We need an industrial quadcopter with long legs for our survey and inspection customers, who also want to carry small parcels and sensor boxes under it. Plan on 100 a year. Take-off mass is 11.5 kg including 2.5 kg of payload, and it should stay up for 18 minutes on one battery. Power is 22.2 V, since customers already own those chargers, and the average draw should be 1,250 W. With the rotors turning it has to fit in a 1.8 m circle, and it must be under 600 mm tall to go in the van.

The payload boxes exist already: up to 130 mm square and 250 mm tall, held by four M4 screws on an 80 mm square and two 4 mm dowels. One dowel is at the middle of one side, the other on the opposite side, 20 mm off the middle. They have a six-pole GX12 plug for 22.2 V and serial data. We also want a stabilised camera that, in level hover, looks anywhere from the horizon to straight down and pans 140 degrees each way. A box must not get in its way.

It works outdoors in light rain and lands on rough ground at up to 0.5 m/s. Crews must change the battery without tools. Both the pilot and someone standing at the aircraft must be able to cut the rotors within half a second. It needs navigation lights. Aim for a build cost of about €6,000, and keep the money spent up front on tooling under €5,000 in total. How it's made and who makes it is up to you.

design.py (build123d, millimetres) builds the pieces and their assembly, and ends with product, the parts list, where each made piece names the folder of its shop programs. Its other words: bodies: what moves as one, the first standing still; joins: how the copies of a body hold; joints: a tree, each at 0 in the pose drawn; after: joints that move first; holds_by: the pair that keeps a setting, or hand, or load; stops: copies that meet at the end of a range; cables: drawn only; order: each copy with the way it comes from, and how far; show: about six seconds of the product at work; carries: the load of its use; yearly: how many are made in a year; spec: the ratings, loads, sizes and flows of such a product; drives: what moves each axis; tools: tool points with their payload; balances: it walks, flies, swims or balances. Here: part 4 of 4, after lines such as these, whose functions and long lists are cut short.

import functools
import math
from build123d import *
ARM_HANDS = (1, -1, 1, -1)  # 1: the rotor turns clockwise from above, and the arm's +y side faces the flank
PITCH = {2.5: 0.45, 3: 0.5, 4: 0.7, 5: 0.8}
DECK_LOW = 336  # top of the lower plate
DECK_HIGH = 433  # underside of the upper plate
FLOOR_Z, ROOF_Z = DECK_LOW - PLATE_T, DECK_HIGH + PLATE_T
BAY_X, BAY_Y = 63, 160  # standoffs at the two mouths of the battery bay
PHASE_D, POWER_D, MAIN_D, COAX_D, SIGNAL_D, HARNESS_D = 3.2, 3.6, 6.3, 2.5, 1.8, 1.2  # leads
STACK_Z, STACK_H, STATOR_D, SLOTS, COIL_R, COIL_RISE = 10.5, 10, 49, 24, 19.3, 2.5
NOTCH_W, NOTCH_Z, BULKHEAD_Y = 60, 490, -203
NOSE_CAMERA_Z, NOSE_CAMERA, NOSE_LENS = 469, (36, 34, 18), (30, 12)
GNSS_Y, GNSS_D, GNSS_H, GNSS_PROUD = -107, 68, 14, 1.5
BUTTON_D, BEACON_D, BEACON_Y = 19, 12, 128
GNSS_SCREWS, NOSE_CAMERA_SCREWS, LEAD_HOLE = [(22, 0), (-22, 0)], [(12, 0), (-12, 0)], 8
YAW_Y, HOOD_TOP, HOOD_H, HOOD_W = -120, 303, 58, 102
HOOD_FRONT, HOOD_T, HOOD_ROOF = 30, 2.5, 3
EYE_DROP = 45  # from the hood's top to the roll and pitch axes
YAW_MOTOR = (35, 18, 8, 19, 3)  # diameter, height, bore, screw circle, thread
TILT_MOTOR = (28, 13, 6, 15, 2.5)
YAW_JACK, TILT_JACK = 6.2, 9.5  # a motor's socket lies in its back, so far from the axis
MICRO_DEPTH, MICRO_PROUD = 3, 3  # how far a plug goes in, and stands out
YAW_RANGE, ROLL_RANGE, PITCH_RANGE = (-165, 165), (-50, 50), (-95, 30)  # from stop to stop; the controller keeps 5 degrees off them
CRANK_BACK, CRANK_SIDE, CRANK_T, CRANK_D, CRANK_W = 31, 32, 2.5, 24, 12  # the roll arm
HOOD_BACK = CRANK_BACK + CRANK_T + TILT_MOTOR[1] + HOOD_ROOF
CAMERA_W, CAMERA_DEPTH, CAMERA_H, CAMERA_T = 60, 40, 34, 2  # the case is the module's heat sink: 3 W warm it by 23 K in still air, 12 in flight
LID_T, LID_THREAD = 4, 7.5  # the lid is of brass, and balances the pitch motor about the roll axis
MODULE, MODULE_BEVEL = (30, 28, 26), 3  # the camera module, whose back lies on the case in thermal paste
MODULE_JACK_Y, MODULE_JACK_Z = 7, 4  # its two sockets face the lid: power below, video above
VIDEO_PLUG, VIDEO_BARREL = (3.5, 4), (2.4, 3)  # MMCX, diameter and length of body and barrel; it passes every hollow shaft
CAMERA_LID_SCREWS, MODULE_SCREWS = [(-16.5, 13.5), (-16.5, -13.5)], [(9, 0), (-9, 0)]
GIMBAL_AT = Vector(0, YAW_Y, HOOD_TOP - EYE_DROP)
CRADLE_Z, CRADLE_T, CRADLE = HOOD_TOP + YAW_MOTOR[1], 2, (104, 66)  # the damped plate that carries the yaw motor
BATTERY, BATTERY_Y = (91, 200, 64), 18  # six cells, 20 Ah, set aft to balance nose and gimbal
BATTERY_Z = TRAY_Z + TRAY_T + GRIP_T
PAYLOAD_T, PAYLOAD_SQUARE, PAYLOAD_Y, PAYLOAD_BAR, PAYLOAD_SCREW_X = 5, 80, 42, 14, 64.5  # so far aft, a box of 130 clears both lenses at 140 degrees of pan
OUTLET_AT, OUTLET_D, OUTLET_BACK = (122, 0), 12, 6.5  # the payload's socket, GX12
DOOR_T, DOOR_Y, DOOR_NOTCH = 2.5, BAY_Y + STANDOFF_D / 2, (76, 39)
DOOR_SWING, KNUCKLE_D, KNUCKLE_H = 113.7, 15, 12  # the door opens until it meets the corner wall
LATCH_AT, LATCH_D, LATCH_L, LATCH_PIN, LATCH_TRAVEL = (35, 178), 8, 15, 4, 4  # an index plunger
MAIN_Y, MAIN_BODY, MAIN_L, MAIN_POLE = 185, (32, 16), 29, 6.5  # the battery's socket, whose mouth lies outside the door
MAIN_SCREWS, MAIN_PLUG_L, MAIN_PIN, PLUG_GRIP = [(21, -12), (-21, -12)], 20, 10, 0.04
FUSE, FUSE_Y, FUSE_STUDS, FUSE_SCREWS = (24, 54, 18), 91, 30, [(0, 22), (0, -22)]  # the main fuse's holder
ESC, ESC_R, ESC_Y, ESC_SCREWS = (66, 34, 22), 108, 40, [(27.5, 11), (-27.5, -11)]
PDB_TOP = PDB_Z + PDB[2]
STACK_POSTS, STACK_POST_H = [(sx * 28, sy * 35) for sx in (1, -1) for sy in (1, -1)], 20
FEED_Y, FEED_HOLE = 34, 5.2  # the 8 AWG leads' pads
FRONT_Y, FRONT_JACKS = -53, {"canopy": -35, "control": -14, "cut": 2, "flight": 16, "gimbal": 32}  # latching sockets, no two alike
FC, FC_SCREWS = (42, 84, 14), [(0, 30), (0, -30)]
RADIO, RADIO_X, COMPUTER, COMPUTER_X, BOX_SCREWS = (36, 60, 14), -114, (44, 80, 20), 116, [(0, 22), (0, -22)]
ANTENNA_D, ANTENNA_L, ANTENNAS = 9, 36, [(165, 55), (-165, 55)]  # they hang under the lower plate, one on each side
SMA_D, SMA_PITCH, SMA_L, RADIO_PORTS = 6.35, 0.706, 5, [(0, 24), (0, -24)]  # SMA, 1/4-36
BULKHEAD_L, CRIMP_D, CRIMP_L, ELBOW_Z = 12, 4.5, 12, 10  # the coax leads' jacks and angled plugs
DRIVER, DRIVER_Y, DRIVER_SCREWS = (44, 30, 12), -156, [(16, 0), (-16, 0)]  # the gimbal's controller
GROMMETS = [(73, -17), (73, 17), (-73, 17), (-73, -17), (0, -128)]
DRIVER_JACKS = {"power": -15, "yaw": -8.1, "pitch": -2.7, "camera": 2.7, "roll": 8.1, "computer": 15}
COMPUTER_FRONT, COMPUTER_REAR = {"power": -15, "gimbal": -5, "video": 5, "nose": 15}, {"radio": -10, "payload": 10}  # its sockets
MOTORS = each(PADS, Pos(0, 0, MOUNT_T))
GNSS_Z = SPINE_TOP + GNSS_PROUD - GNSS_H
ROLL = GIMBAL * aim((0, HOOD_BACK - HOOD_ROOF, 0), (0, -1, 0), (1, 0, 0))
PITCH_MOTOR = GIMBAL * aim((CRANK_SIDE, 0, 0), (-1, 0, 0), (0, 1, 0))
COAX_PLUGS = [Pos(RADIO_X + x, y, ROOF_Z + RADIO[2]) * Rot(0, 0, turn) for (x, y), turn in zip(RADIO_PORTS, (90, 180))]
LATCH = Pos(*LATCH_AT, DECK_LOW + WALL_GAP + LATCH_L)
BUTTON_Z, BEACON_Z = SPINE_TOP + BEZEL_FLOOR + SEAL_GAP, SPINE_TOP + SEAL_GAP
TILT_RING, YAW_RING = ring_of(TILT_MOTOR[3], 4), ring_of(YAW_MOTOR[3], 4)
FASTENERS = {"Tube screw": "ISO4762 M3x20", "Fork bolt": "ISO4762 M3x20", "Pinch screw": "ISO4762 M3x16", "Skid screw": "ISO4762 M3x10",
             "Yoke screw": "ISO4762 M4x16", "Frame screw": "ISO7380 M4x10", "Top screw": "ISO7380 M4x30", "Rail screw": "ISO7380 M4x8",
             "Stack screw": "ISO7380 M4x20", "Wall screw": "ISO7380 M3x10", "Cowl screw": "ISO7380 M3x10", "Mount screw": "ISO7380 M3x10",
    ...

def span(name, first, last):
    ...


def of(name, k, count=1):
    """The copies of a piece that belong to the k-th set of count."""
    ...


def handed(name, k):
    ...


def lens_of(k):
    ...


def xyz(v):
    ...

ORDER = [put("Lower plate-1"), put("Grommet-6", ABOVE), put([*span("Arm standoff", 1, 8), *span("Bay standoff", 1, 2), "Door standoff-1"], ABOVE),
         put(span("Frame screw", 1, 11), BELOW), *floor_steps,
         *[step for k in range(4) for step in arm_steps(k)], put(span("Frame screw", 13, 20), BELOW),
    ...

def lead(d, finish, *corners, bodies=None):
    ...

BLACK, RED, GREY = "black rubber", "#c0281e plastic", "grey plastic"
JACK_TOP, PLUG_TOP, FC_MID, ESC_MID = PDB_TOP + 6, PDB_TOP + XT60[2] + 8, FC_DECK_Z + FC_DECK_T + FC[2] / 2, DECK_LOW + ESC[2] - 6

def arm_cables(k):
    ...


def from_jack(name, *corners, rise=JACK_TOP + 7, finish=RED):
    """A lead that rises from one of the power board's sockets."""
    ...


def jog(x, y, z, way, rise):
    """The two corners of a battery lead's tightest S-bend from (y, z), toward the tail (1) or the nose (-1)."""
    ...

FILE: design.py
def battery_cables():
    """From the pack over the door, in a slack loop to the plug; from the socket through the fuse to the board."""
    pole, pack, turn, inner = DECK_HIGH - MAIN_BODY[1] / 2, BATTERY_Z + BATTERY[2] - 7.5, 3.3 * MAIN_D, MAIN_Y - MAIN_L
    grip, low, entry, stud = MAIN_Y + MAIN_PLUG_L, pole - 2 * turn, ROOF_Z + FUSE[2] / 2, ROOF_Z + FUSE[2]
    leads = [lead(MAIN_D, finish, (x, BATTERY_Y + BATTERY[1] / 2, pack), *jog(x, DOOR_Y + DOOR_T + 2, pack, 1, low - pack), (x, grip + turn, low),
                  (x, grip + turn, pole), (x, grip, pole)) for x, finish in ((MAIN_POLE, RED), (-MAIN_POLE, BLACK))]
    x, y, over = MAIN_POLE, FUSE_Y - FUSE_STUDS / 2, PDB_TOP + turn
    return leads + [lead(MAIN_D, RED, (x, inner, pole), *jog(x, inner, pole, -1, entry - pole), (x, FUSE_Y + FUSE[1] / 2, entry)),
                    lead(MAIN_D, RED, (x, y, stud), (x, y, stud + turn), (x, FEED_Y, stud + turn), (x, FEED_Y, PDB_TOP)),
                    lead(MAIN_D, BLACK, (-x, inner, pole), *jog(-x, inner, pole, -1, over - pole), (-x, FEED_Y, over), (-x, FEED_Y, PDB_TOP))]


def at_computer(jacks, name, out=0):
    """A point on the way straight out of one of the computer's sockets."""
    return COMPUTER_X + jacks[name], (COMPUTER[1] / 2 + out) * (1 if jacks is COMPUTER_REAR else -1), ROOF_Z + COMPUTER[2] / 2


def to_driver(name, x):
    """Down through the front grommet to one of the gimbal controller's two large sockets."""
    hole, jack, z = GROMMETS[4][1], DRIVER_JACKS[name], DECK_LOW + DRIVER[2] / 2
    return (x, hole, 380), (jack, hole, z + 14), (jack, hole, z), (jack, DRIVER_Y + DRIVER[1] / 2, z)


def body_cables():
    fc, low, high, over = FC[1] / 2, JACK_TOP + 7, JACK_TOP + 14, FC_MID + 12
    radio, side, radio_z, hole = RADIO[1] / 2, RADIO_X + RADIO[0] / 2, ROOF_Z + RADIO[2] / 2, GROMMETS[4][1]
    front, rear = (functools.partial(at_computer, jacks) for jacks in (COMPUTER_FRONT, COMPUTER_REAR))
    (ox, oy), outlet, beacon, button = OUTLET_AT, DECK_LOW + OUTLET_BACK, FRONT_JACKS["canopy"] - 5, FRONT_JACKS["canopy"] + 2.5
    leads = [lead(HARNESS_D, finish, (beacon + s, FRONT_Y, JACK_TOP), (beacon + s, FRONT_Y, over), (beacon + s, 70, over),
                  (s, BEACON_Y - 12, 490), (s, BEACON_Y, 498), (s, BEACON_Y, BEACON_Z - 12)) for s, finish in ((-1, RED), (1, BLACK))]
    return leads + [
        from_jack("flight", (14, FRONT_Y, FC_MID), (14, -fc, FC_MID)),
        from_jack("control", (-14, -fc, FC_MID), rise=FC_MID, finish=GREY),
        from_jack("cut", (-12, -66, high), (side + 12, -66, high), (side + 12, -10, high), (side + 12, -10, radio_z), (side, -10, radio_z), rise=high),
        from_jack("gimbal", (-3, -80, low), (-3, hole, low), *to_driver("power", -3)),
        from_jack("radio", (-60, -50, low), (RADIO_X + 10, -50, radio_z), (RADIO_X + 10, -radio, radio_z)),
        from_jack("computer", (60, -54, low), front("power", 14), front("power")),
        lead(SIGNAL_D, GREY, (0, GNSS_Y + 22, GNSS_Z), (0, GNSS_Y + 22, 496), (-55, -85, 488), (-55, -110, 474), (-20, -110, 470),
             (0, -70, FC_MID), (0, -fc, FC_MID)),
        lead(SIGNAL_D, RED, (0, 0, BUTTON_Z - 18), (0, 0, over), (0, 65, over), (button, 65, over), (button, FRONT_Y, over), (button, FRONT_Y, JACK_TOP)),
        lead(SIGNAL_D, GREY, (-FC[0] / 2, 0, FC_MID), (-84, 0, FC_MID), (-84, 0, radio_z), (side, 0, radio_z)),
        lead(SIGNAL_D, GREY, (RADIO_X + 10, radio, radio_z), (RADIO_X + 10, 54, radio_z), rear("radio", 14), rear("radio")),
        lead(SIGNAL_D, GREY, (0, BULKHEAD_Y, NOSE_CAMERA_Z), (0, -185, NOSE_CAMERA_Z), (10, -150, 490), (14, -125, 490), (20, -100, 462),
             front("nose", 42), front("nose")),
        lead(SIGNAL_D, GREY, front("gimbal"), front("gimbal", 22), (3, hole, JACK_TOP - 4), *to_driver("computer", 3)),
        from_jack("payload", (88, 70, low), (88, 70, 405), (ox - 2, oy, 392), (ox - 2, oy, outlet)),
        lead(SIGNAL_D, GREY, rear("payload"), rear("payload", 14), (98, 73, JACK_TOP - 4), (98, 73, 409), (ox + 2, oy, 396), (ox + 2, oy, outlet))]


def coax_cables():
    """From the radio through two windows of the upper plate to the antennas' jacks."""
    (right, left), (x, y), jack = ((at * Pos(CRIMP_L, 0, ELBOW_Z)).position for at in COAX_PLUGS), ANTENNAS[0], DECK_LOW + CRIMP_L
    lane, window = (FUSE_Y - FUSE[1] / 2 - 4, ROOF_Z + 3), Vector(-152, left.Y, left.Z)
    return [lead(COAX_D, BLACK, right, (right.X, lane[0], right.Z), (-80, *lane), (70, *lane), (84, 84, lane[1]), (84, 84, 418), (x, y, 400), (x, y, jack)),
            lead(COAX_D, BLACK, left, window, window - Vector(0, 0, 45), (-x, y, 385), (-x, y, jack))]


def harness(*runs):
    """A gimbal lead from runs (body, corners) about the point where the axes cross."""
    bodies, corners = zip(*[(body, GIMBAL_AT + Vector(corner)) for body, run in runs for corner in run])
    return lead(HARNESS_D, BLACK, *corners, bodies=bodies)


def gimbal_cables():
    """A lead to each motor with its encoder, the camera's lead and its video coax; they lie abreast in the hollow shafts."""
    driver, high, yaw = DRIVER_Y + DRIVER[1] / 2 - YAW_Y, DECK_LOW + DRIVER[2] / 2 - GIMBAL_AT.Z, CRADLE_Z - GIMBAL_AT.Z
    roof, behind, inside, beside = EYE_DROP - HOOD_ROOF - 1.5, HOOD_BACK + 5, CRANK_BACK - 3.5, CRANK_SIDE + CRANK_T + 5
    gap, down = HARNESS_D + 0.1, -1.5

    def from_driver(name, x, y=down, end=yaw):
        jack = DRIVER_JACKS[name]
        return "frame", [(jack, driver, high), (jack, driver + 4, high), (x, -7, high), (x, y, high), (x, y, end)]

    def to_roll(x, side, y):
        return "hood", [(x, down, roof), (x, behind, roof), (x, behind, roof - 10), (side, behind, 10), (side, behind, 0), (side, y, 0)]

    def to_pitch(z, y, end, x=CRANK_SIDE):
        return "roll arm", [(0, CRANK_BACK + 4, z), (0, inside, z), (14, inside, z), (25, inside, 9 + z), (beside, inside, 9 + z),
                            (beside, y + 7, end), (beside, y, end), (x, y, end)]

    def to_camera(lane, side, proud):
        """Round the module's front, past its lenses, to a plug behind the lid."""
        web, ahead, lid, z, past = MODULE[0] / 2 + 1, -12.5, LID_T + 3 - CAMERA_W / 2, side * gap / 2, side * 9.5
        jack = MODULE_JACK_Y, side * MODULE_JACK_Z
        way = [(web, 0, z), (web, ahead, z), (web, ahead, past), (lid, ahead, past), (lid, *jack), (-MODULE[0] / 2 - proud, *jack)]
        return [to_roll((lane - 0.5) * gap, lane * gap, HOOD_BACK - 2), to_pitch(lane * gap, 0, z), ("camera", way)]

    plug, out = (Vector(at_computer(COMPUTER_FRONT, "video", by)) - GIMBAL_AT for by in (VIDEO_PLUG[1], 30))
    over = JACK_TOP + 2 - GIMBAL_AT.Z
    video = "frame", [plug, out, (gap / 2, -3.5, over), (gap / 2, -3.5, high + 30), (gap / 2, down, high + 10), (gap / 2, down, yaw)]
    return [harness(from_driver("yaw", -YAW_JACK, 0, yaw + MICRO_PROUD)),
            harness(from_driver("roll", 1.5 * gap), to_roll(1.5 * gap, TILT_JACK, HOOD_BACK - HOOD_ROOF + MICRO_PROUD)),
            harness(from_driver("pitch", -1.5 * gap), to_roll(-1.5 * gap, -gap, HOOD_BACK - 2), to_pitch(-gap, TILT_JACK, 0, CRANK_SIDE + MICRO_PROUD)),
            harness(from_driver("camera", -gap / 2), *to_camera(0, -1, MICRO_PROUD)), harness(video, *to_camera(1, 1, VIDEO_PLUG[1]))]


# ---------------------------------------------------------------- product

def made(folder, material, finish):
    return {"folder": folder, "material": material, "finish": finish}


def tapped(points, d=3, start=0, end=6):
    """A bought unit's tapped holes; in a plastic case they are brass inserts."""
    return [{"male": False, "d": d, "pitch": PITCH[d], "from": [x, y, start], "to": [x, y, end]} for x, y in points]


def thread(male, d, pitch, start, end):
    return {"male": male, "d": d, "pitch": pitch, "from": list(start), "to": list(end)}


def bought(name, material, finish, grams, threads=None, **more):
    return {"bought": name, "material": material, "finish": finish, "grams": grams, **({"threads": threads} if threads else {}), **more}


ALLOY, BRIGHT, BLACK_ALLOY = "aluminium 6061-T6", "aluminium", "black anodised"
CARBON_PLATE = "phenolic laminate"
CARBON_TUBE = "phenolic laminate"
LEG_TUBE = "FR4"  # glass-fibre epoxy tube, for hard landings
CARBON, COVER, PLASTIC = "#221f21 plastic", "#353134 paint", "#232124 plastic"
MOTOR_BEARING = "sealed ball bearing 696-2RS, 6 x 15 x 5, greased for life"
MOTOR_KIT = "frameless outrunner motor 5010, 24 slots 28 magnets, 320 KV, 22.2 V 1100 W"
YAW_UNIT, TILT_UNIT = "gimbal motor 2804, hollow shaft, magnetic encoder, 12 V 8 W", "gimbal motor 2204, hollow shaft, magnetic encoder, 12 V 4 W"
FAN, LATCH_UNIT = "axial fan 40 x 40 x 10, 24 V 1 W, 11 m3/h, with tachometer lead", "index plunger M8x1, pin 4, travel 4, no rest position"
BUTTON, BEACON = "panel push button 19 mm, short body, latching, two normally closed gold contacts, IP67, 2 A", "panel beacon 12 mm, red LED, 12 V 1 W"
ROTOR_NAMES = ("front right", "rear right", "rear left", "front left")
SMA_NUT = [thread(False, SMA_D, SMA_PITCH, (0, 0, 0), (0, 0, SMA_L))]


def rotor_parts(k):
    return [copy for name, count in (("Bell", 1), ("Magnet ring", 1), ("Motor shaft", 1), ("Bearing inner ring", 2), ("Bearing spacer", 1),
                                     ("End washer", 1), ("End screw", 1), ("Propeller cap", 1), ("Propeller screw", 4))
            for copy in of(name, k, count)] + handed("Propeller", k)


def arm_joins(k):
    one = lambda name: of(name, k)[0]
    low, *high = of("Arm tube", k, 3)
    yoke, sleeve = handed("Tip yoke", k)[0], handed("Lead sleeve", k)[0]
    return [[low, one("Root post"), "glue"], [low, one("Motor post"), "glue"],
            *[[tube, end, "glue"] for tube in high for end in (one("Root yoke"), yoke)],
            [sleeve, yoke, "press"], [sleeve, f"Side wall-{k // 2 + 1}", "press"], [one("Sleeve potting"), sleeve, "glue"],
            *[[part, one("Lamp housing"), "glue"] for part in (lens_of(k)[0], one("Lamp board"), one("Lamp potting"))],
            [one("Lamp potting"), one("Lamp board"), "glue"],
            *[[end, strut, "clamp"] for n, strut in enumerate(of("Strut", k, 2)) for end in of("Strut end", 2 * k + n, 2)],
            *[[clamp, one("Skid tube"), "clamp"] for clamp in of("Skid clamp", k, 2)],
            *[[soft, one("Skid tube"), "press"] for soft in of("Skid cap", k, 2) + of("Skid foam", k)],
            [one("Stator core"), one("Motor base"), "glue"], [of("Bearing outer ring", k, 2)[0], one("Motor base"), "press"],
            [one("Motor shaft"), one("Bell"), "press"], [one("Magnet ring"), one("Bell"), "glue"],
            [one("Controller socket"), "Power board-1", "solder"], [one("Controller plug"), one("Controller socket"), "press"],
            *[[plug, one("Speed controller"), "press"] for plug in of("Phase plug", k, 3)]]


def at_work(turns, seconds, **gimbal):
    return {"move": {**{f"rotor {name}": -hand * 360 * turns for name, hand in zip(ROTOR_NAMES, ARM_HANDS)}, **gimbal},
            "seconds": seconds, "steady": True}


product = {
    "name": "Truss-arm industrial quadcopter, 11.5 kg class",
    "yearly": 100,
    "pieces": {
        "Lower plate": made("lower_plate", CARBON_PLATE, CARBON),
        "Upper plate": made("upper_plate", CARBON_PLATE, CARBON),
        "Battery tray": made("battery_tray", CARBON_PLATE, CARBON),
        "Deck base": made("deck_base", CARBON_PLATE, CARBON),
        "Controller deck": made("controller_deck", "stainless steel 304", "stainless steel"),
        "Gimbal cradle": made("gimbal_cradle", CARBON_PLATE, CARBON),
        "Arm standoff": made("arm_standoff", ALLOY, BLACK_ALLOY),
        "Bay standoff": made("bay_standoff", ALLOY, BLACK_ALLOY),
        "Door standoff": made("door_standoff", ALLOY, BLACK_ALLOY),
        "Root post": made("root_post", ALLOY, BRIGHT),
        "Motor post": made("motor_post", ALLOY, BRIGHT),
        "Root yoke": made("root_yoke", ALLOY, BRIGHT),
        "Tip yoke CW": made("tip_yoke_cw", ALLOY, BRIGHT),
        "Tip yoke CCW": made("tip_yoke_ccw", ALLOY, BRIGHT),
        "Motor plate": made("motor_plate", ALLOY, BRIGHT),
        "Lead clamp": made("lead_clamp", ALLOY, BRIGHT),
        "Strut end": made("strut_end", ALLOY, BRIGHT),
        "Skid clamp": made("skid_clamp", ALLOY, BRIGHT),
        "Arm tube": made("arm_tube", CARBON_TUBE, CARBON),
        "Strut": made("strut", LEG_TUBE, CARBON),
        "Skid tube": made("skid_tube", LEG_TUBE, CARBON),
        "Skid foam": made("skid_foam", "foam", "#3b3739 plastic"),
        "Motor base": made("motor_base", ALLOY, BRIGHT),
        "Bell": made("bell", ALLOY, BRIGHT),  # balanced to G6.3 with its shaft and magnet ring, by a dab of epoxy
        "Motor shaft": made("motor_shaft", "stainless steel 420", "stainless steel"),
        "Bearing spacer": made("bearing_spacer", "brass C360", "brass"),
        "End washer": made("end_washer", "brass C360", "brass"),
        "Propeller cap": made("propeller_cap", ALLOY, BLACK_ALLOY),
        "Lamp housing": made("lamp_housing", "PA12", PLASTIC),
        "Lamp board": made("lamp_board", "FR4", "white plastic"),
        # The lenses are tinted opal sheet, which lets the light through
        "Port lens": made("lamp_lens", "acrylic", "#ff5a28 plastic"),
        "Starboard lens": made("lamp_lens", "acrylic", "#e4f5d8 plastic"),
        "Side wall": made("side_wall", "PA12", COVER),
        "Corner wall right": made("corner_wall_right", "PA12", COVER),
        "Corner wall left": made("corner_wall_left", "PA12", COVER),
        "Front cowl": made("front_cowl", "PA12", COVER),
        "Dome": made("dome", "ABS", COVER),
        "Spine": made("spine", "PA12", COVER),
        "Serial plate": made("serial_plate", "brass C260", "brass"),
        "Button bezel": made("button_bezel", ALLOY, "dark grey anodised"),
        "Payload plate": made("payload_plate", ALLOY, BLACK_ALLOY),
        "Tray rail": made("tray_rail", "PA12", PLASTIC),
        "Tray rail left": made("tray_rail_left", "PA12", PLASTIC),
        "Battery door": made("battery_door", "PA12", PLASTIC),
        "Receiver gasket": made("receiver_gasket", "rubber EPDM", "black rubber"),
        "Grip pad": made("grip_pad", "rubber EPDM", "black rubber"),
        "Power board": made("power_board", "FR4", "green plastic"),
        "Gimbal hood": made("gimbal_hood", "PA12", PLASTIC),
        "Roll arm": made("roll_arm", "aluminium 5052-H32", BLACK_ALLOY),
        "Camera case": made("camera_case", ALLOY, BLACK_ALLOY),
        "Camera lid": made("camera_lid", "brass C260", "#232124 paint"),
        "Camera window": made("camera_window", "acrylic", "#1a191d clear"),
        # Screws in metal are set with medium threadlocker, and the knobs have a nylon locking patch
        **{name: {"bought": size, "finish": "black zinc"} for name, size in FASTENERS.items()},
        **{name: {"bought": FASTENERS[name], "finish": "stainless steel"} for name in ("Catch bolt", "Cowl bolt")},
        "Cowl nut": {"bought": "ISO10511 M3", "finish": "stainless steel"},
        "Fork nut": {"bought": "ISO10511 M3"},
        "Pinch nut": {"bought": "ISO10511 M3"},
        "Fan nut": {"bought": "ISO10511 M3"},
        "Catch nut": {"bought": "ISO10511 M4"},
        "Stop nut": {"bought": "ISO10511 M4"},
        "Latch nut": {"bought": "ISO4035 M8x1"},
        "Key nut": {"bought": "DIN1587 M4"},
        "Key washer": {"bought": "ISO7089 M4"},
        "Rail insert": {"bought": "INSERT M4x6"},
        "Catch spacer": bought("aluminium spacer 6 x 4.2 x 15", "aluminium", BLACK_ALLOY, 0.6),
        "Catch washer": bought("large washer DIN 9021 for M4, 12 x 4.3 x 1", "zinc steel", "zinc steel", 0.8),
        "Wave washer": bought("wave spring washer for bearing 696, 14.6 x 12.2 x 0.2, 20 N", "spring steel", "bright steel", 0.08, flexible=True),
        "Bearing outer ring": bought(MOTOR_BEARING, "steel", "bright steel", 2.7),
        "Bearing inner ring": bought(MOTOR_BEARING, "steel", "bright steel", 1.2),
        "Stator core": bought(MOTOR_KIT, "electrical steel", "#4c5a50 paint", 66),
        "Stator winding": bought(MOTOR_KIT, "copper", "copper", 48),
        "Magnet ring": bought(MOTOR_KIT, "steel", "#151416 paint", 40),
        "Propeller CW": bought("carbon propeller 25 x 7.5 inch, clockwise", "carbon fibre", "#625e64 plastic", 74),
        "Propeller CCW": bought("carbon propeller 25 x 7.5 inch, anticlockwise", "carbon fibre", "#625e64 plastic", 74),
        "Lead sleeve CW": bought("neoprene cable sleeve 15 x 12, 380 long", "rubber", BLACK, 28, flexible=True),
        "Lead sleeve CCW": bought("neoprene cable sleeve 15 x 12, 380 long", "rubber", BLACK, 28, flexible=True),
        "Sleeve potting": bought("polyurethane sealant, 0.7 ml", "polyurethane rubber", BLACK, 0.8),
        "Lamp potting": bought("polyurethane sealant, 0.2 ml", "polyurethane rubber", BLACK, 0.2),
        "Skid cap": bought("rubber end cap for 10 mm tube", "rubber", BLACK, 0.6),
        "Dome knob": bought("star knob 25, M5x16 stud, DIN 6336", "PA6-GF30", "black plastic", 8.6,
                            [thread(True, 5, PITCH[5], (0, 0, 0), (0, 0, -16))]),
        "Latch body": bought(LATCH_UNIT, "zinc steel", "zinc steel", 6, [thread(True, LATCH_D, 1, (0, 0, -1), (0, 0, -LATCH_L))]),
        "Latch plunger": bought(LATCH_UNIT, "steel pin, blackened, with a pa6 knob", "black", 6),
        "Nose camera": bought("forward camera 1080p, 5 V 1.5 W", "aluminium", "#121113 plastic", 38, tapped(NOSE_CAMERA_SCREWS)),
        "Satellite receiver": bought("GNSS receiver with compass, 68 mm puck, 5 V 0.5 W", "ABS", "#6d6b72 plastic", 52, tapped(GNSS_SCREWS)),
        "Arming button": bought(BUTTON, "stainless steel 304", "stainless steel", 16, [thread(True, BUTTON_D, 1, (0, 0, 0), (0, 0, -11))]),
        "Button seal": bought("EPDM sealing washer 19 x 22 x 1", "rubber EPDM", BLACK, 0.1),
        "Beacon seal": bought("EPDM sealing washer 12 x 15 x 1", "rubber EPDM", BLACK, 0.1),
        # The panel nuts are locked by a dab of silicone
        "Button nut": bought("panel nut M19 x 1, 3 thick", "brass", "nickel", 4, [thread(False, BUTTON_D, 1, (0, 0, 0), (0, 0, -3))]),
        "Beacon": bought(BEACON, "PC", RED, 3, [thread(True, BEACON_D, 1, (0, 0, 0), (0, 0, -12))]),
        "Beacon nut": bought("panel nut M12 x 1, 3 thick", "brass", "nickel", 1.7, [thread(False, BEACON_D, 1, (0, 0, 0), (0, 0, -3))]),
        "Battery": bought("semi-solid lithium battery 6S, 22.2 V 20 Ah 8C, 270 Wh/kg, with protection board and thermistor", "lithium polymer",
                          "#2d3f66 plastic", 1650),
        "Battery strap": bought("hook-and-loop battery strap 20 x 400", "fabric", RED, 8, flexible=True),
        "Battery socket": bought("QS10 anti-spark panel socket, 180 A, 300 A peak", "PA6", "#e08a1c plastic", 34,
                                 tapped(MAIN_SCREWS, 3, 0, -6)),
        "Battery plug": bought("QS10 anti-spark plug, 180 A, 300 A peak", "PA6", "#e08a1c plastic", 28),
        "Main fuse": bought("MIDI bolt-down fuse 150 A 32 V in a covered holder", "PA6", "black plastic", 42, tapped(FUSE_SCREWS)),
        "Payload socket": bought("GX12 panel socket, 6 female contacts, 3 A", "zinc alloy", "nickel", 6.3,
                                 [thread(True, OUTLET_D, 1, (0, 0, 0), (0, 0, 9.5))]),
        "Socket nut": bought("panel nut M12 x 1, 3 thick", "brass", "nickel", 1.7, [thread(False, OUTLET_D, 1, (0, 0, 0), (0, 0, -3))]),
        "Phase plug": bought("bullet plug 4 mm, 60 A, in its insulating sleeve", "brass", "black plastic", 1.5),
        "Controller socket": bought("XT60 board socket, 60 A", "PA6", "#e8c020 plastic", 4),
        "Controller plug": bought("XT60 plug, 60 A", "PA6", "#e8c020 plastic", 4),
        "Speed controller": bought("brushless speed controller 6S, 22.2 V 80 A, opto input, settable limits of battery and motor current", "aluminium", BLACK_ALLOY, 78,
                                   tapped(ESC_SCREWS)),
        "Fan frame": bought(FAN, "pbt, glass-filled", "black plastic", 9.9),
        "Fan rotor": bought(FAN, "pbt, glass-filled, on a steel ring magnet", "dark grey plastic", 6.8),
        "Fan guard": bought("fan guard 40 x 40 x 3, stainless mesh with 2 mm openings in a moulded frame", "ABS", "black plastic", 2),
        "Flight controller": bought("flight controller with inertial sensors and barometer, 5 V 3 W", "aluminium",
                                    "#e0661c paint", 58, tapped(FC_SCREWS)),
        "Companion computer": bought("companion computer, 22.2 V 8 W", "aluminium", BRIGHT, 110, tapped(BOX_SCREWS)),
        "Radio": bought("control, telemetry and video radio 2.4 GHz with two normally open relay outputs, 22.2 V 4 W", "aluminium", BLACK_ALLOY, 55,
                        tapped(BOX_SCREWS) + [thread(True, SMA_D, SMA_PITCH, (x, y, RADIO[2]), (x, y, RADIO[2] + SMA_L)) for x, y in RADIO_PORTS]),
        "Coax plug": bought("SMA angled crimp plug for RG316", "brass", "gold", 4, SMA_NUT),
        "Antenna jack": bought("SMA bulkhead crimp jack for RG316", "brass", "gold", 4, [thread(True, SMA_D, SMA_PITCH, (0, 0, 0), (0, 0, BULKHEAD_L))]),
        "Jack nut": bought("panel nut 1/4-36, 3 thick", "brass", "gold", 1, [thread(False, SMA_D, SMA_PITCH, (0, 0, 0), (0, 0, -3))]),
        # An antenna is a brass SMA plug and radiator in a plastic shell, and is fed through that plug
        "Antenna": bought("SMA stub antenna 2.4 GHz", "ABS", "black plastic", 5, SMA_NUT),
        "Gimbal controller": bought("three-axis gimbal controller, 12 V 20 W", "aluminium", BLACK_ALLOY, 26, tapped(DRIVER_SCREWS)),
        # The grommets and bushes are slit, so that plugs pass the bare hole
        "Grommet": bought("rubber grommet for a 20 mm hole, 20 x 14, 3 mm panel", "rubber", BLACK, 2.2),
        "Micro plug": bought("micro plug, 7 poles in two rows, 1 A", "LCP", "black plastic", 0.1),
        "Video plug": bought("MMCX straight plug for micro-coax", "brass", "gold", 0.4),
        "Cable bush": bought("rubber cable bush for a 6 mm hole", "rubber", BLACK, 0.1),
        "Board spacer": bought("nylon spacer 8 x 4.3 x 6", "PA6", "white plastic", 0.3),
        "Deck post": bought("brass spacer 20 long, tapped M4 right through", "brass", "brass", 5.2, tapped([(0, 0)], 4, 0, STACK_POST_H)),

        "Damper rubber": bought("gimbal damping ball 15 x 10, for 8 mm holes", "silicone, 30 shore a", "black", 1.3),
        "Yaw stator": bought(YAW_UNIT, "aluminium", BLACK_ALLOY, 30, tapped(YAW_RING)),
        "Yaw rotor": bought(YAW_UNIT, "aluminium", BRIGHT, 21, tapped(YAW_RING, 3, YAW_MOTOR[1], YAW_MOTOR[1] - 6)),
        "Tilt stator": bought(TILT_UNIT, "aluminium", BLACK_ALLOY, 14, tapped(TILT_RING, 2.5, 0, 5)),
        "Tilt rotor": bought(TILT_UNIT, "aluminium", BLACK_ALLOY, 11, tapped(TILT_RING, 2.5, TILT_MOTOR[1], TILT_MOTOR[1] - 5)),
        "Camera module": bought("zoom and wide camera module 2K with inertial sensor, 12 V 3 W", "aluminium", "#0e0d0f plastic", 48,
                                [thread(False, 2.5, PITCH[2.5], (x, CAMERA_DEPTH / 2 - CAMERA_T, z), (x, CAMERA_DEPTH / 2 - CAMERA_T - 5, z))
                                 for x, z in MODULE_SCREWS]),
    },
    "bodies": {
        "frame": ["Lower plate-1"],
        **{f"{name} bell": rotor_parts(k) for k, name in enumerate(ROTOR_NAMES)},
        "hood": ["Gimbal hood-1", "Yaw rotor-1", "Tilt stator-1", "Micro plug-2", *span("Hood screw", 1, 4), *span("Gimbal screw", 1, 4)],
        "roll arm": ["Roll arm-1", *span("Cable bush", 1, 2), "Tilt rotor-1", "Tilt stator-2", "Micro plug-3", *span("Gimbal screw", 5, 12)],
        "camera": ["Camera case-1", "Camera lid-1", "Camera module-1", "Camera window-1", "Tilt rotor-2", *span("Gimbal screw", 13, 18),
                   *span("Lid screw", 1, 2), "Micro plug-4", "Video plug-1"],
        "door": ["Battery door-1", "Latch body-1", "Latch nut-1"],
        "latch": ["Latch plunger-1"],
    },
    # The lower bearings' outer rings have retaining compound on their light press, and the bezel is bedded in sealant
    "joins": [*[join for k in range(4) for join in arm_joins(k)], ["Camera window-1", "Camera case-1", "glue"],
              ["Grip pad-1", "Battery tray-1", "glue"], ["Battery plug-1", "Battery socket-1", "press"], ["Button bezel-1", "Spine-1", "glue"],
              *[[ball, plate, "press"] for k, plates in enumerate((("Lower plate-1", "Gimbal cradle-1"), ("Deck base-1", "Controller deck-1")))
                for ball in of("Damper rubber", k, 4) for plate in plates],
              *[[insert, rail, "press"] for k, rail in enumerate(("Tray rail-1", "Tray rail left-1")) for insert in of("Rail insert", k, 3)],
              *[[plug, unit, "press"] for plug, unit in zip(span("Micro plug", 1, 4), ("Yaw stator-1", *span("Tilt stator", 1, 2), "Camera module-1"))],
              ["Video plug-1", "Camera module-1", "snap"], ["Video plug-2", "Companion computer-1", "snap"], ["Serial plate-1", "Spine-1", "glue"],
              *[[bush, "Roll arm-1", "press"] for bush in span("Cable bush", 1, 2)],
              *[[strap, "Battery-1", "tie"] for strap in span("Battery strap", 1, 2)]],
    "joints": [
        *[{"name": f"rotor {name}", "type": "hinge", "on": "frame", "moves": f"{name} bell", "at": xyz((at * Pos(0, 0, STACK_Z)).position),
           "axis": xyz(Plane(at).z_dir)} for name, at in zip(ROTOR_NAMES, MOTORS)],
        {"name": "gimbal yaw", "type": "hinge", "on": "frame", "moves": "hood", "at": [0, YAW_Y, HOOD_TOP + 6],
         "axis": [0, 0, 1], "range": list(YAW_RANGE)},
        {"name": "gimbal roll", "type": "hinge", "on": "hood", "moves": "roll arm", "at": xyz((ROLL * Pos(0, 0, 8)).position),
         "axis": [0, 1, 0], "range": list(ROLL_RANGE)},
        {"name": "gimbal pitch", "type": "hinge", "on": "roll arm", "moves": "camera", "at": xyz((PITCH_MOTOR * Pos(0, 0, 8)).position),
         "axis": [-1, 0, 0], "range": list(PITCH_RANGE)},
        {"name": "battery door", "type": "hinge", "on": "frame", "moves": "door", "at": [-BAY_X, BAY_Y, DECK_HIGH - KNUCKLE_H / 2],
         "axis": [0, 0, 1], "range": [0, DOOR_SWING], "after": {"door latch": LATCH_TRAVEL}, "holds_by": ["Latch plunger-1", "Lower plate-1"]},
        {"name": "door latch", "type": "slide", "on": "door", "moves": "latch", "at": xyz(LATCH.position), "axis": [0, 0, 1],
         "range": [0, LATCH_TRAVEL], "holds_by": ["Latch plunger-1", "Latch body-1"]},
    ],
    "stops": [*[{"joint": joint, "at": at, "between": pair} for joint, ends, pair in
                (("gimbal yaw", YAW_RANGE, ["Gimbal hood-1", "Stop screw-1"]), ("gimbal roll", ROLL_RANGE, ["Roll arm-1", "Gimbal hood-1"]),
                 ("gimbal pitch", PITCH_RANGE, ["Camera case-1", "Roll arm-1"])) for at in ends],
              {"joint": "battery door", "at": 0, "between": ["Battery door-1", "Door standoff-1"]},
              {"joint": "battery door", "at": DOOR_SWING, "between": ["Battery door-1", "Corner wall right-2"]}],
    "drives": [
        *[{"joint": f"rotor {name}", "by": of("Stator core", k) + of("Magnet ring", k), "rated": 0.9, "peak": 1.5, "speed": 33000}
          for k, name in enumerate(ROTOR_NAMES)],
        {"joint": "gimbal yaw", "by": ["Yaw stator-1", "Yaw rotor-1"], "rated": 0.035, "peak": 0.06, "speed": 90},
        {"joint": "gimbal roll", "by": ["Tilt stator-1", "Tilt rotor-1"], "rated": 0.02, "peak": 0.03, "speed": 90},
        {"joint": "gimbal pitch", "by": ["Tilt stator-2", "Tilt rotor-2"], "rated": 0.02, "peak": 0.03, "speed": 90},
    ],
    "tools": [{"on": "Payload plate-1", "at": [0, PAYLOAD_Y, FLOOR_Z - PAYLOAD_T], "payload_kg": 2.5}],
    "balances": True,
    "carries": [{"on": ["Payload plate-1"], "newtons": 25}],
    # Rails and leads, inside covers and sleeves but for their last stretch to motor, lamp and gimbal
    # 22.2 V from the battery, 57 A in hover with payload and 146 A for seconds at full thrust: 8 AWG leads through the 180 A anti-spark
    #   plug at the tail, which isolates all, and the 150 A fuse, to the power board and its shunt. From there four XT60 plugs and 12 AWG pairs
    #   feed the 80 A speed controllers, each limited to 36 A from the battery and 52 A to its motor (1.5 N m at 0.03 N m/A, and idle). Three 14 AWG phases run from bullet plugs
    #   through each arm's sleeve and under a clamp to its motor; each rotor's sense is checked before the propellers go on.
    # The radio, the companion computer and the payload's socket take 22.2 V through a 2 A fuse and a three-pole plug each.
    #   The socket also has a serial lead from the computer. Two coax leads run from the radio to the antennas under the body.
    # The rotors have no brake or encoder: the controllers read the windings. Each has a three-core signal lead from the flight controller.
    # Each fan takes the battery's voltage through a 250 mA fuse of its own, and reports its speed to the flight controller, which warns of a stall.
    # 12 V, 3 A, from a fused converter on the power board, 2 A at most: the gimbal controller behind a 2 A fuse; the beacon and each lamp,
    #   by a pair in its sleeve, behind 250 mA, so that a short puts out nothing else.
    # 5 V, 3 A, from a second converter: flight controller, with the current and voltage signals; it feeds the satellite receiver.
    #   The computer feeds the nose camera.
    # Stop: the speed controllers' opto inputs take their 5 V from an enable rail, which a transistor on the power board switches and a 250 mA
    #   fuse guards, and which a passive bar at the flight controller hands to the signal leads. No contact or canopy plug carries that rail.
    #   The button's two contacts lie in parallel, on doubled pins and behind 1 kilohm. Pressed or unplugged, it cuts all four drives in 0.25 s.
    #   The flight controller reads that loop, and bridges it only while airborne: a break in flight sends the aircraft home.
    #   The pilot's cut acts at all times, whatever the flight controller does. Both of the radio's relays must close for it, so a radio that
    #   restarts, loses its supply or is unplugged cuts nothing; the cut is tried before each flight.
    # The power board's sockets are labelled, and a plug fits only sockets of its own kind. Those for canopy (button and beacon in one), control,
    #   cut, flight controller, gimbal and fans latch.
    # The gimbal controller has a seven-core lead to each motor with its encoder, and one to the camera for 12 V and its inertial sensor.
    #   A micro-coax takes the camera's video to the computer, which streams it by the radio. These five have small plugs at both ends.
    "cables": [*[each_lead for k in range(4) for each_lead in arm_cables(k)], *battery_cables(), *body_cables(), *coax_cables(), *gimbal_cables()],
    "order": ORDER,
    "show": [at_work(2, 1), at_work(6, 1.2, **{"gimbal yaw": 100, "gimbal pitch": -35}), at_work(10, 1.2, **{"gimbal yaw": -100, "gimbal roll": 25}),
             at_work(14, 1.2, **{"gimbal yaw": 0, "gimbal roll": -25, "gimbal pitch": -90}),
             at_work(18, 1.2, **{"gimbal roll": 0, "gimbal pitch": 0})],
    "spec": {"grams": 9000, "volts": 22.2, "watts": 1250, "run_hours": 0.3,  # take-off mass of 11.5 kg less 2.5 kg of payload
             "loads": [{"on": f"Motor plate-{k + 1}", "newtons": 60, "way": [0, 0, 1], "at": xyz(at.position)}
                       for k, at in enumerate(MOTORS[:2])]},  # more than full thrust, on an arm of each hand
}
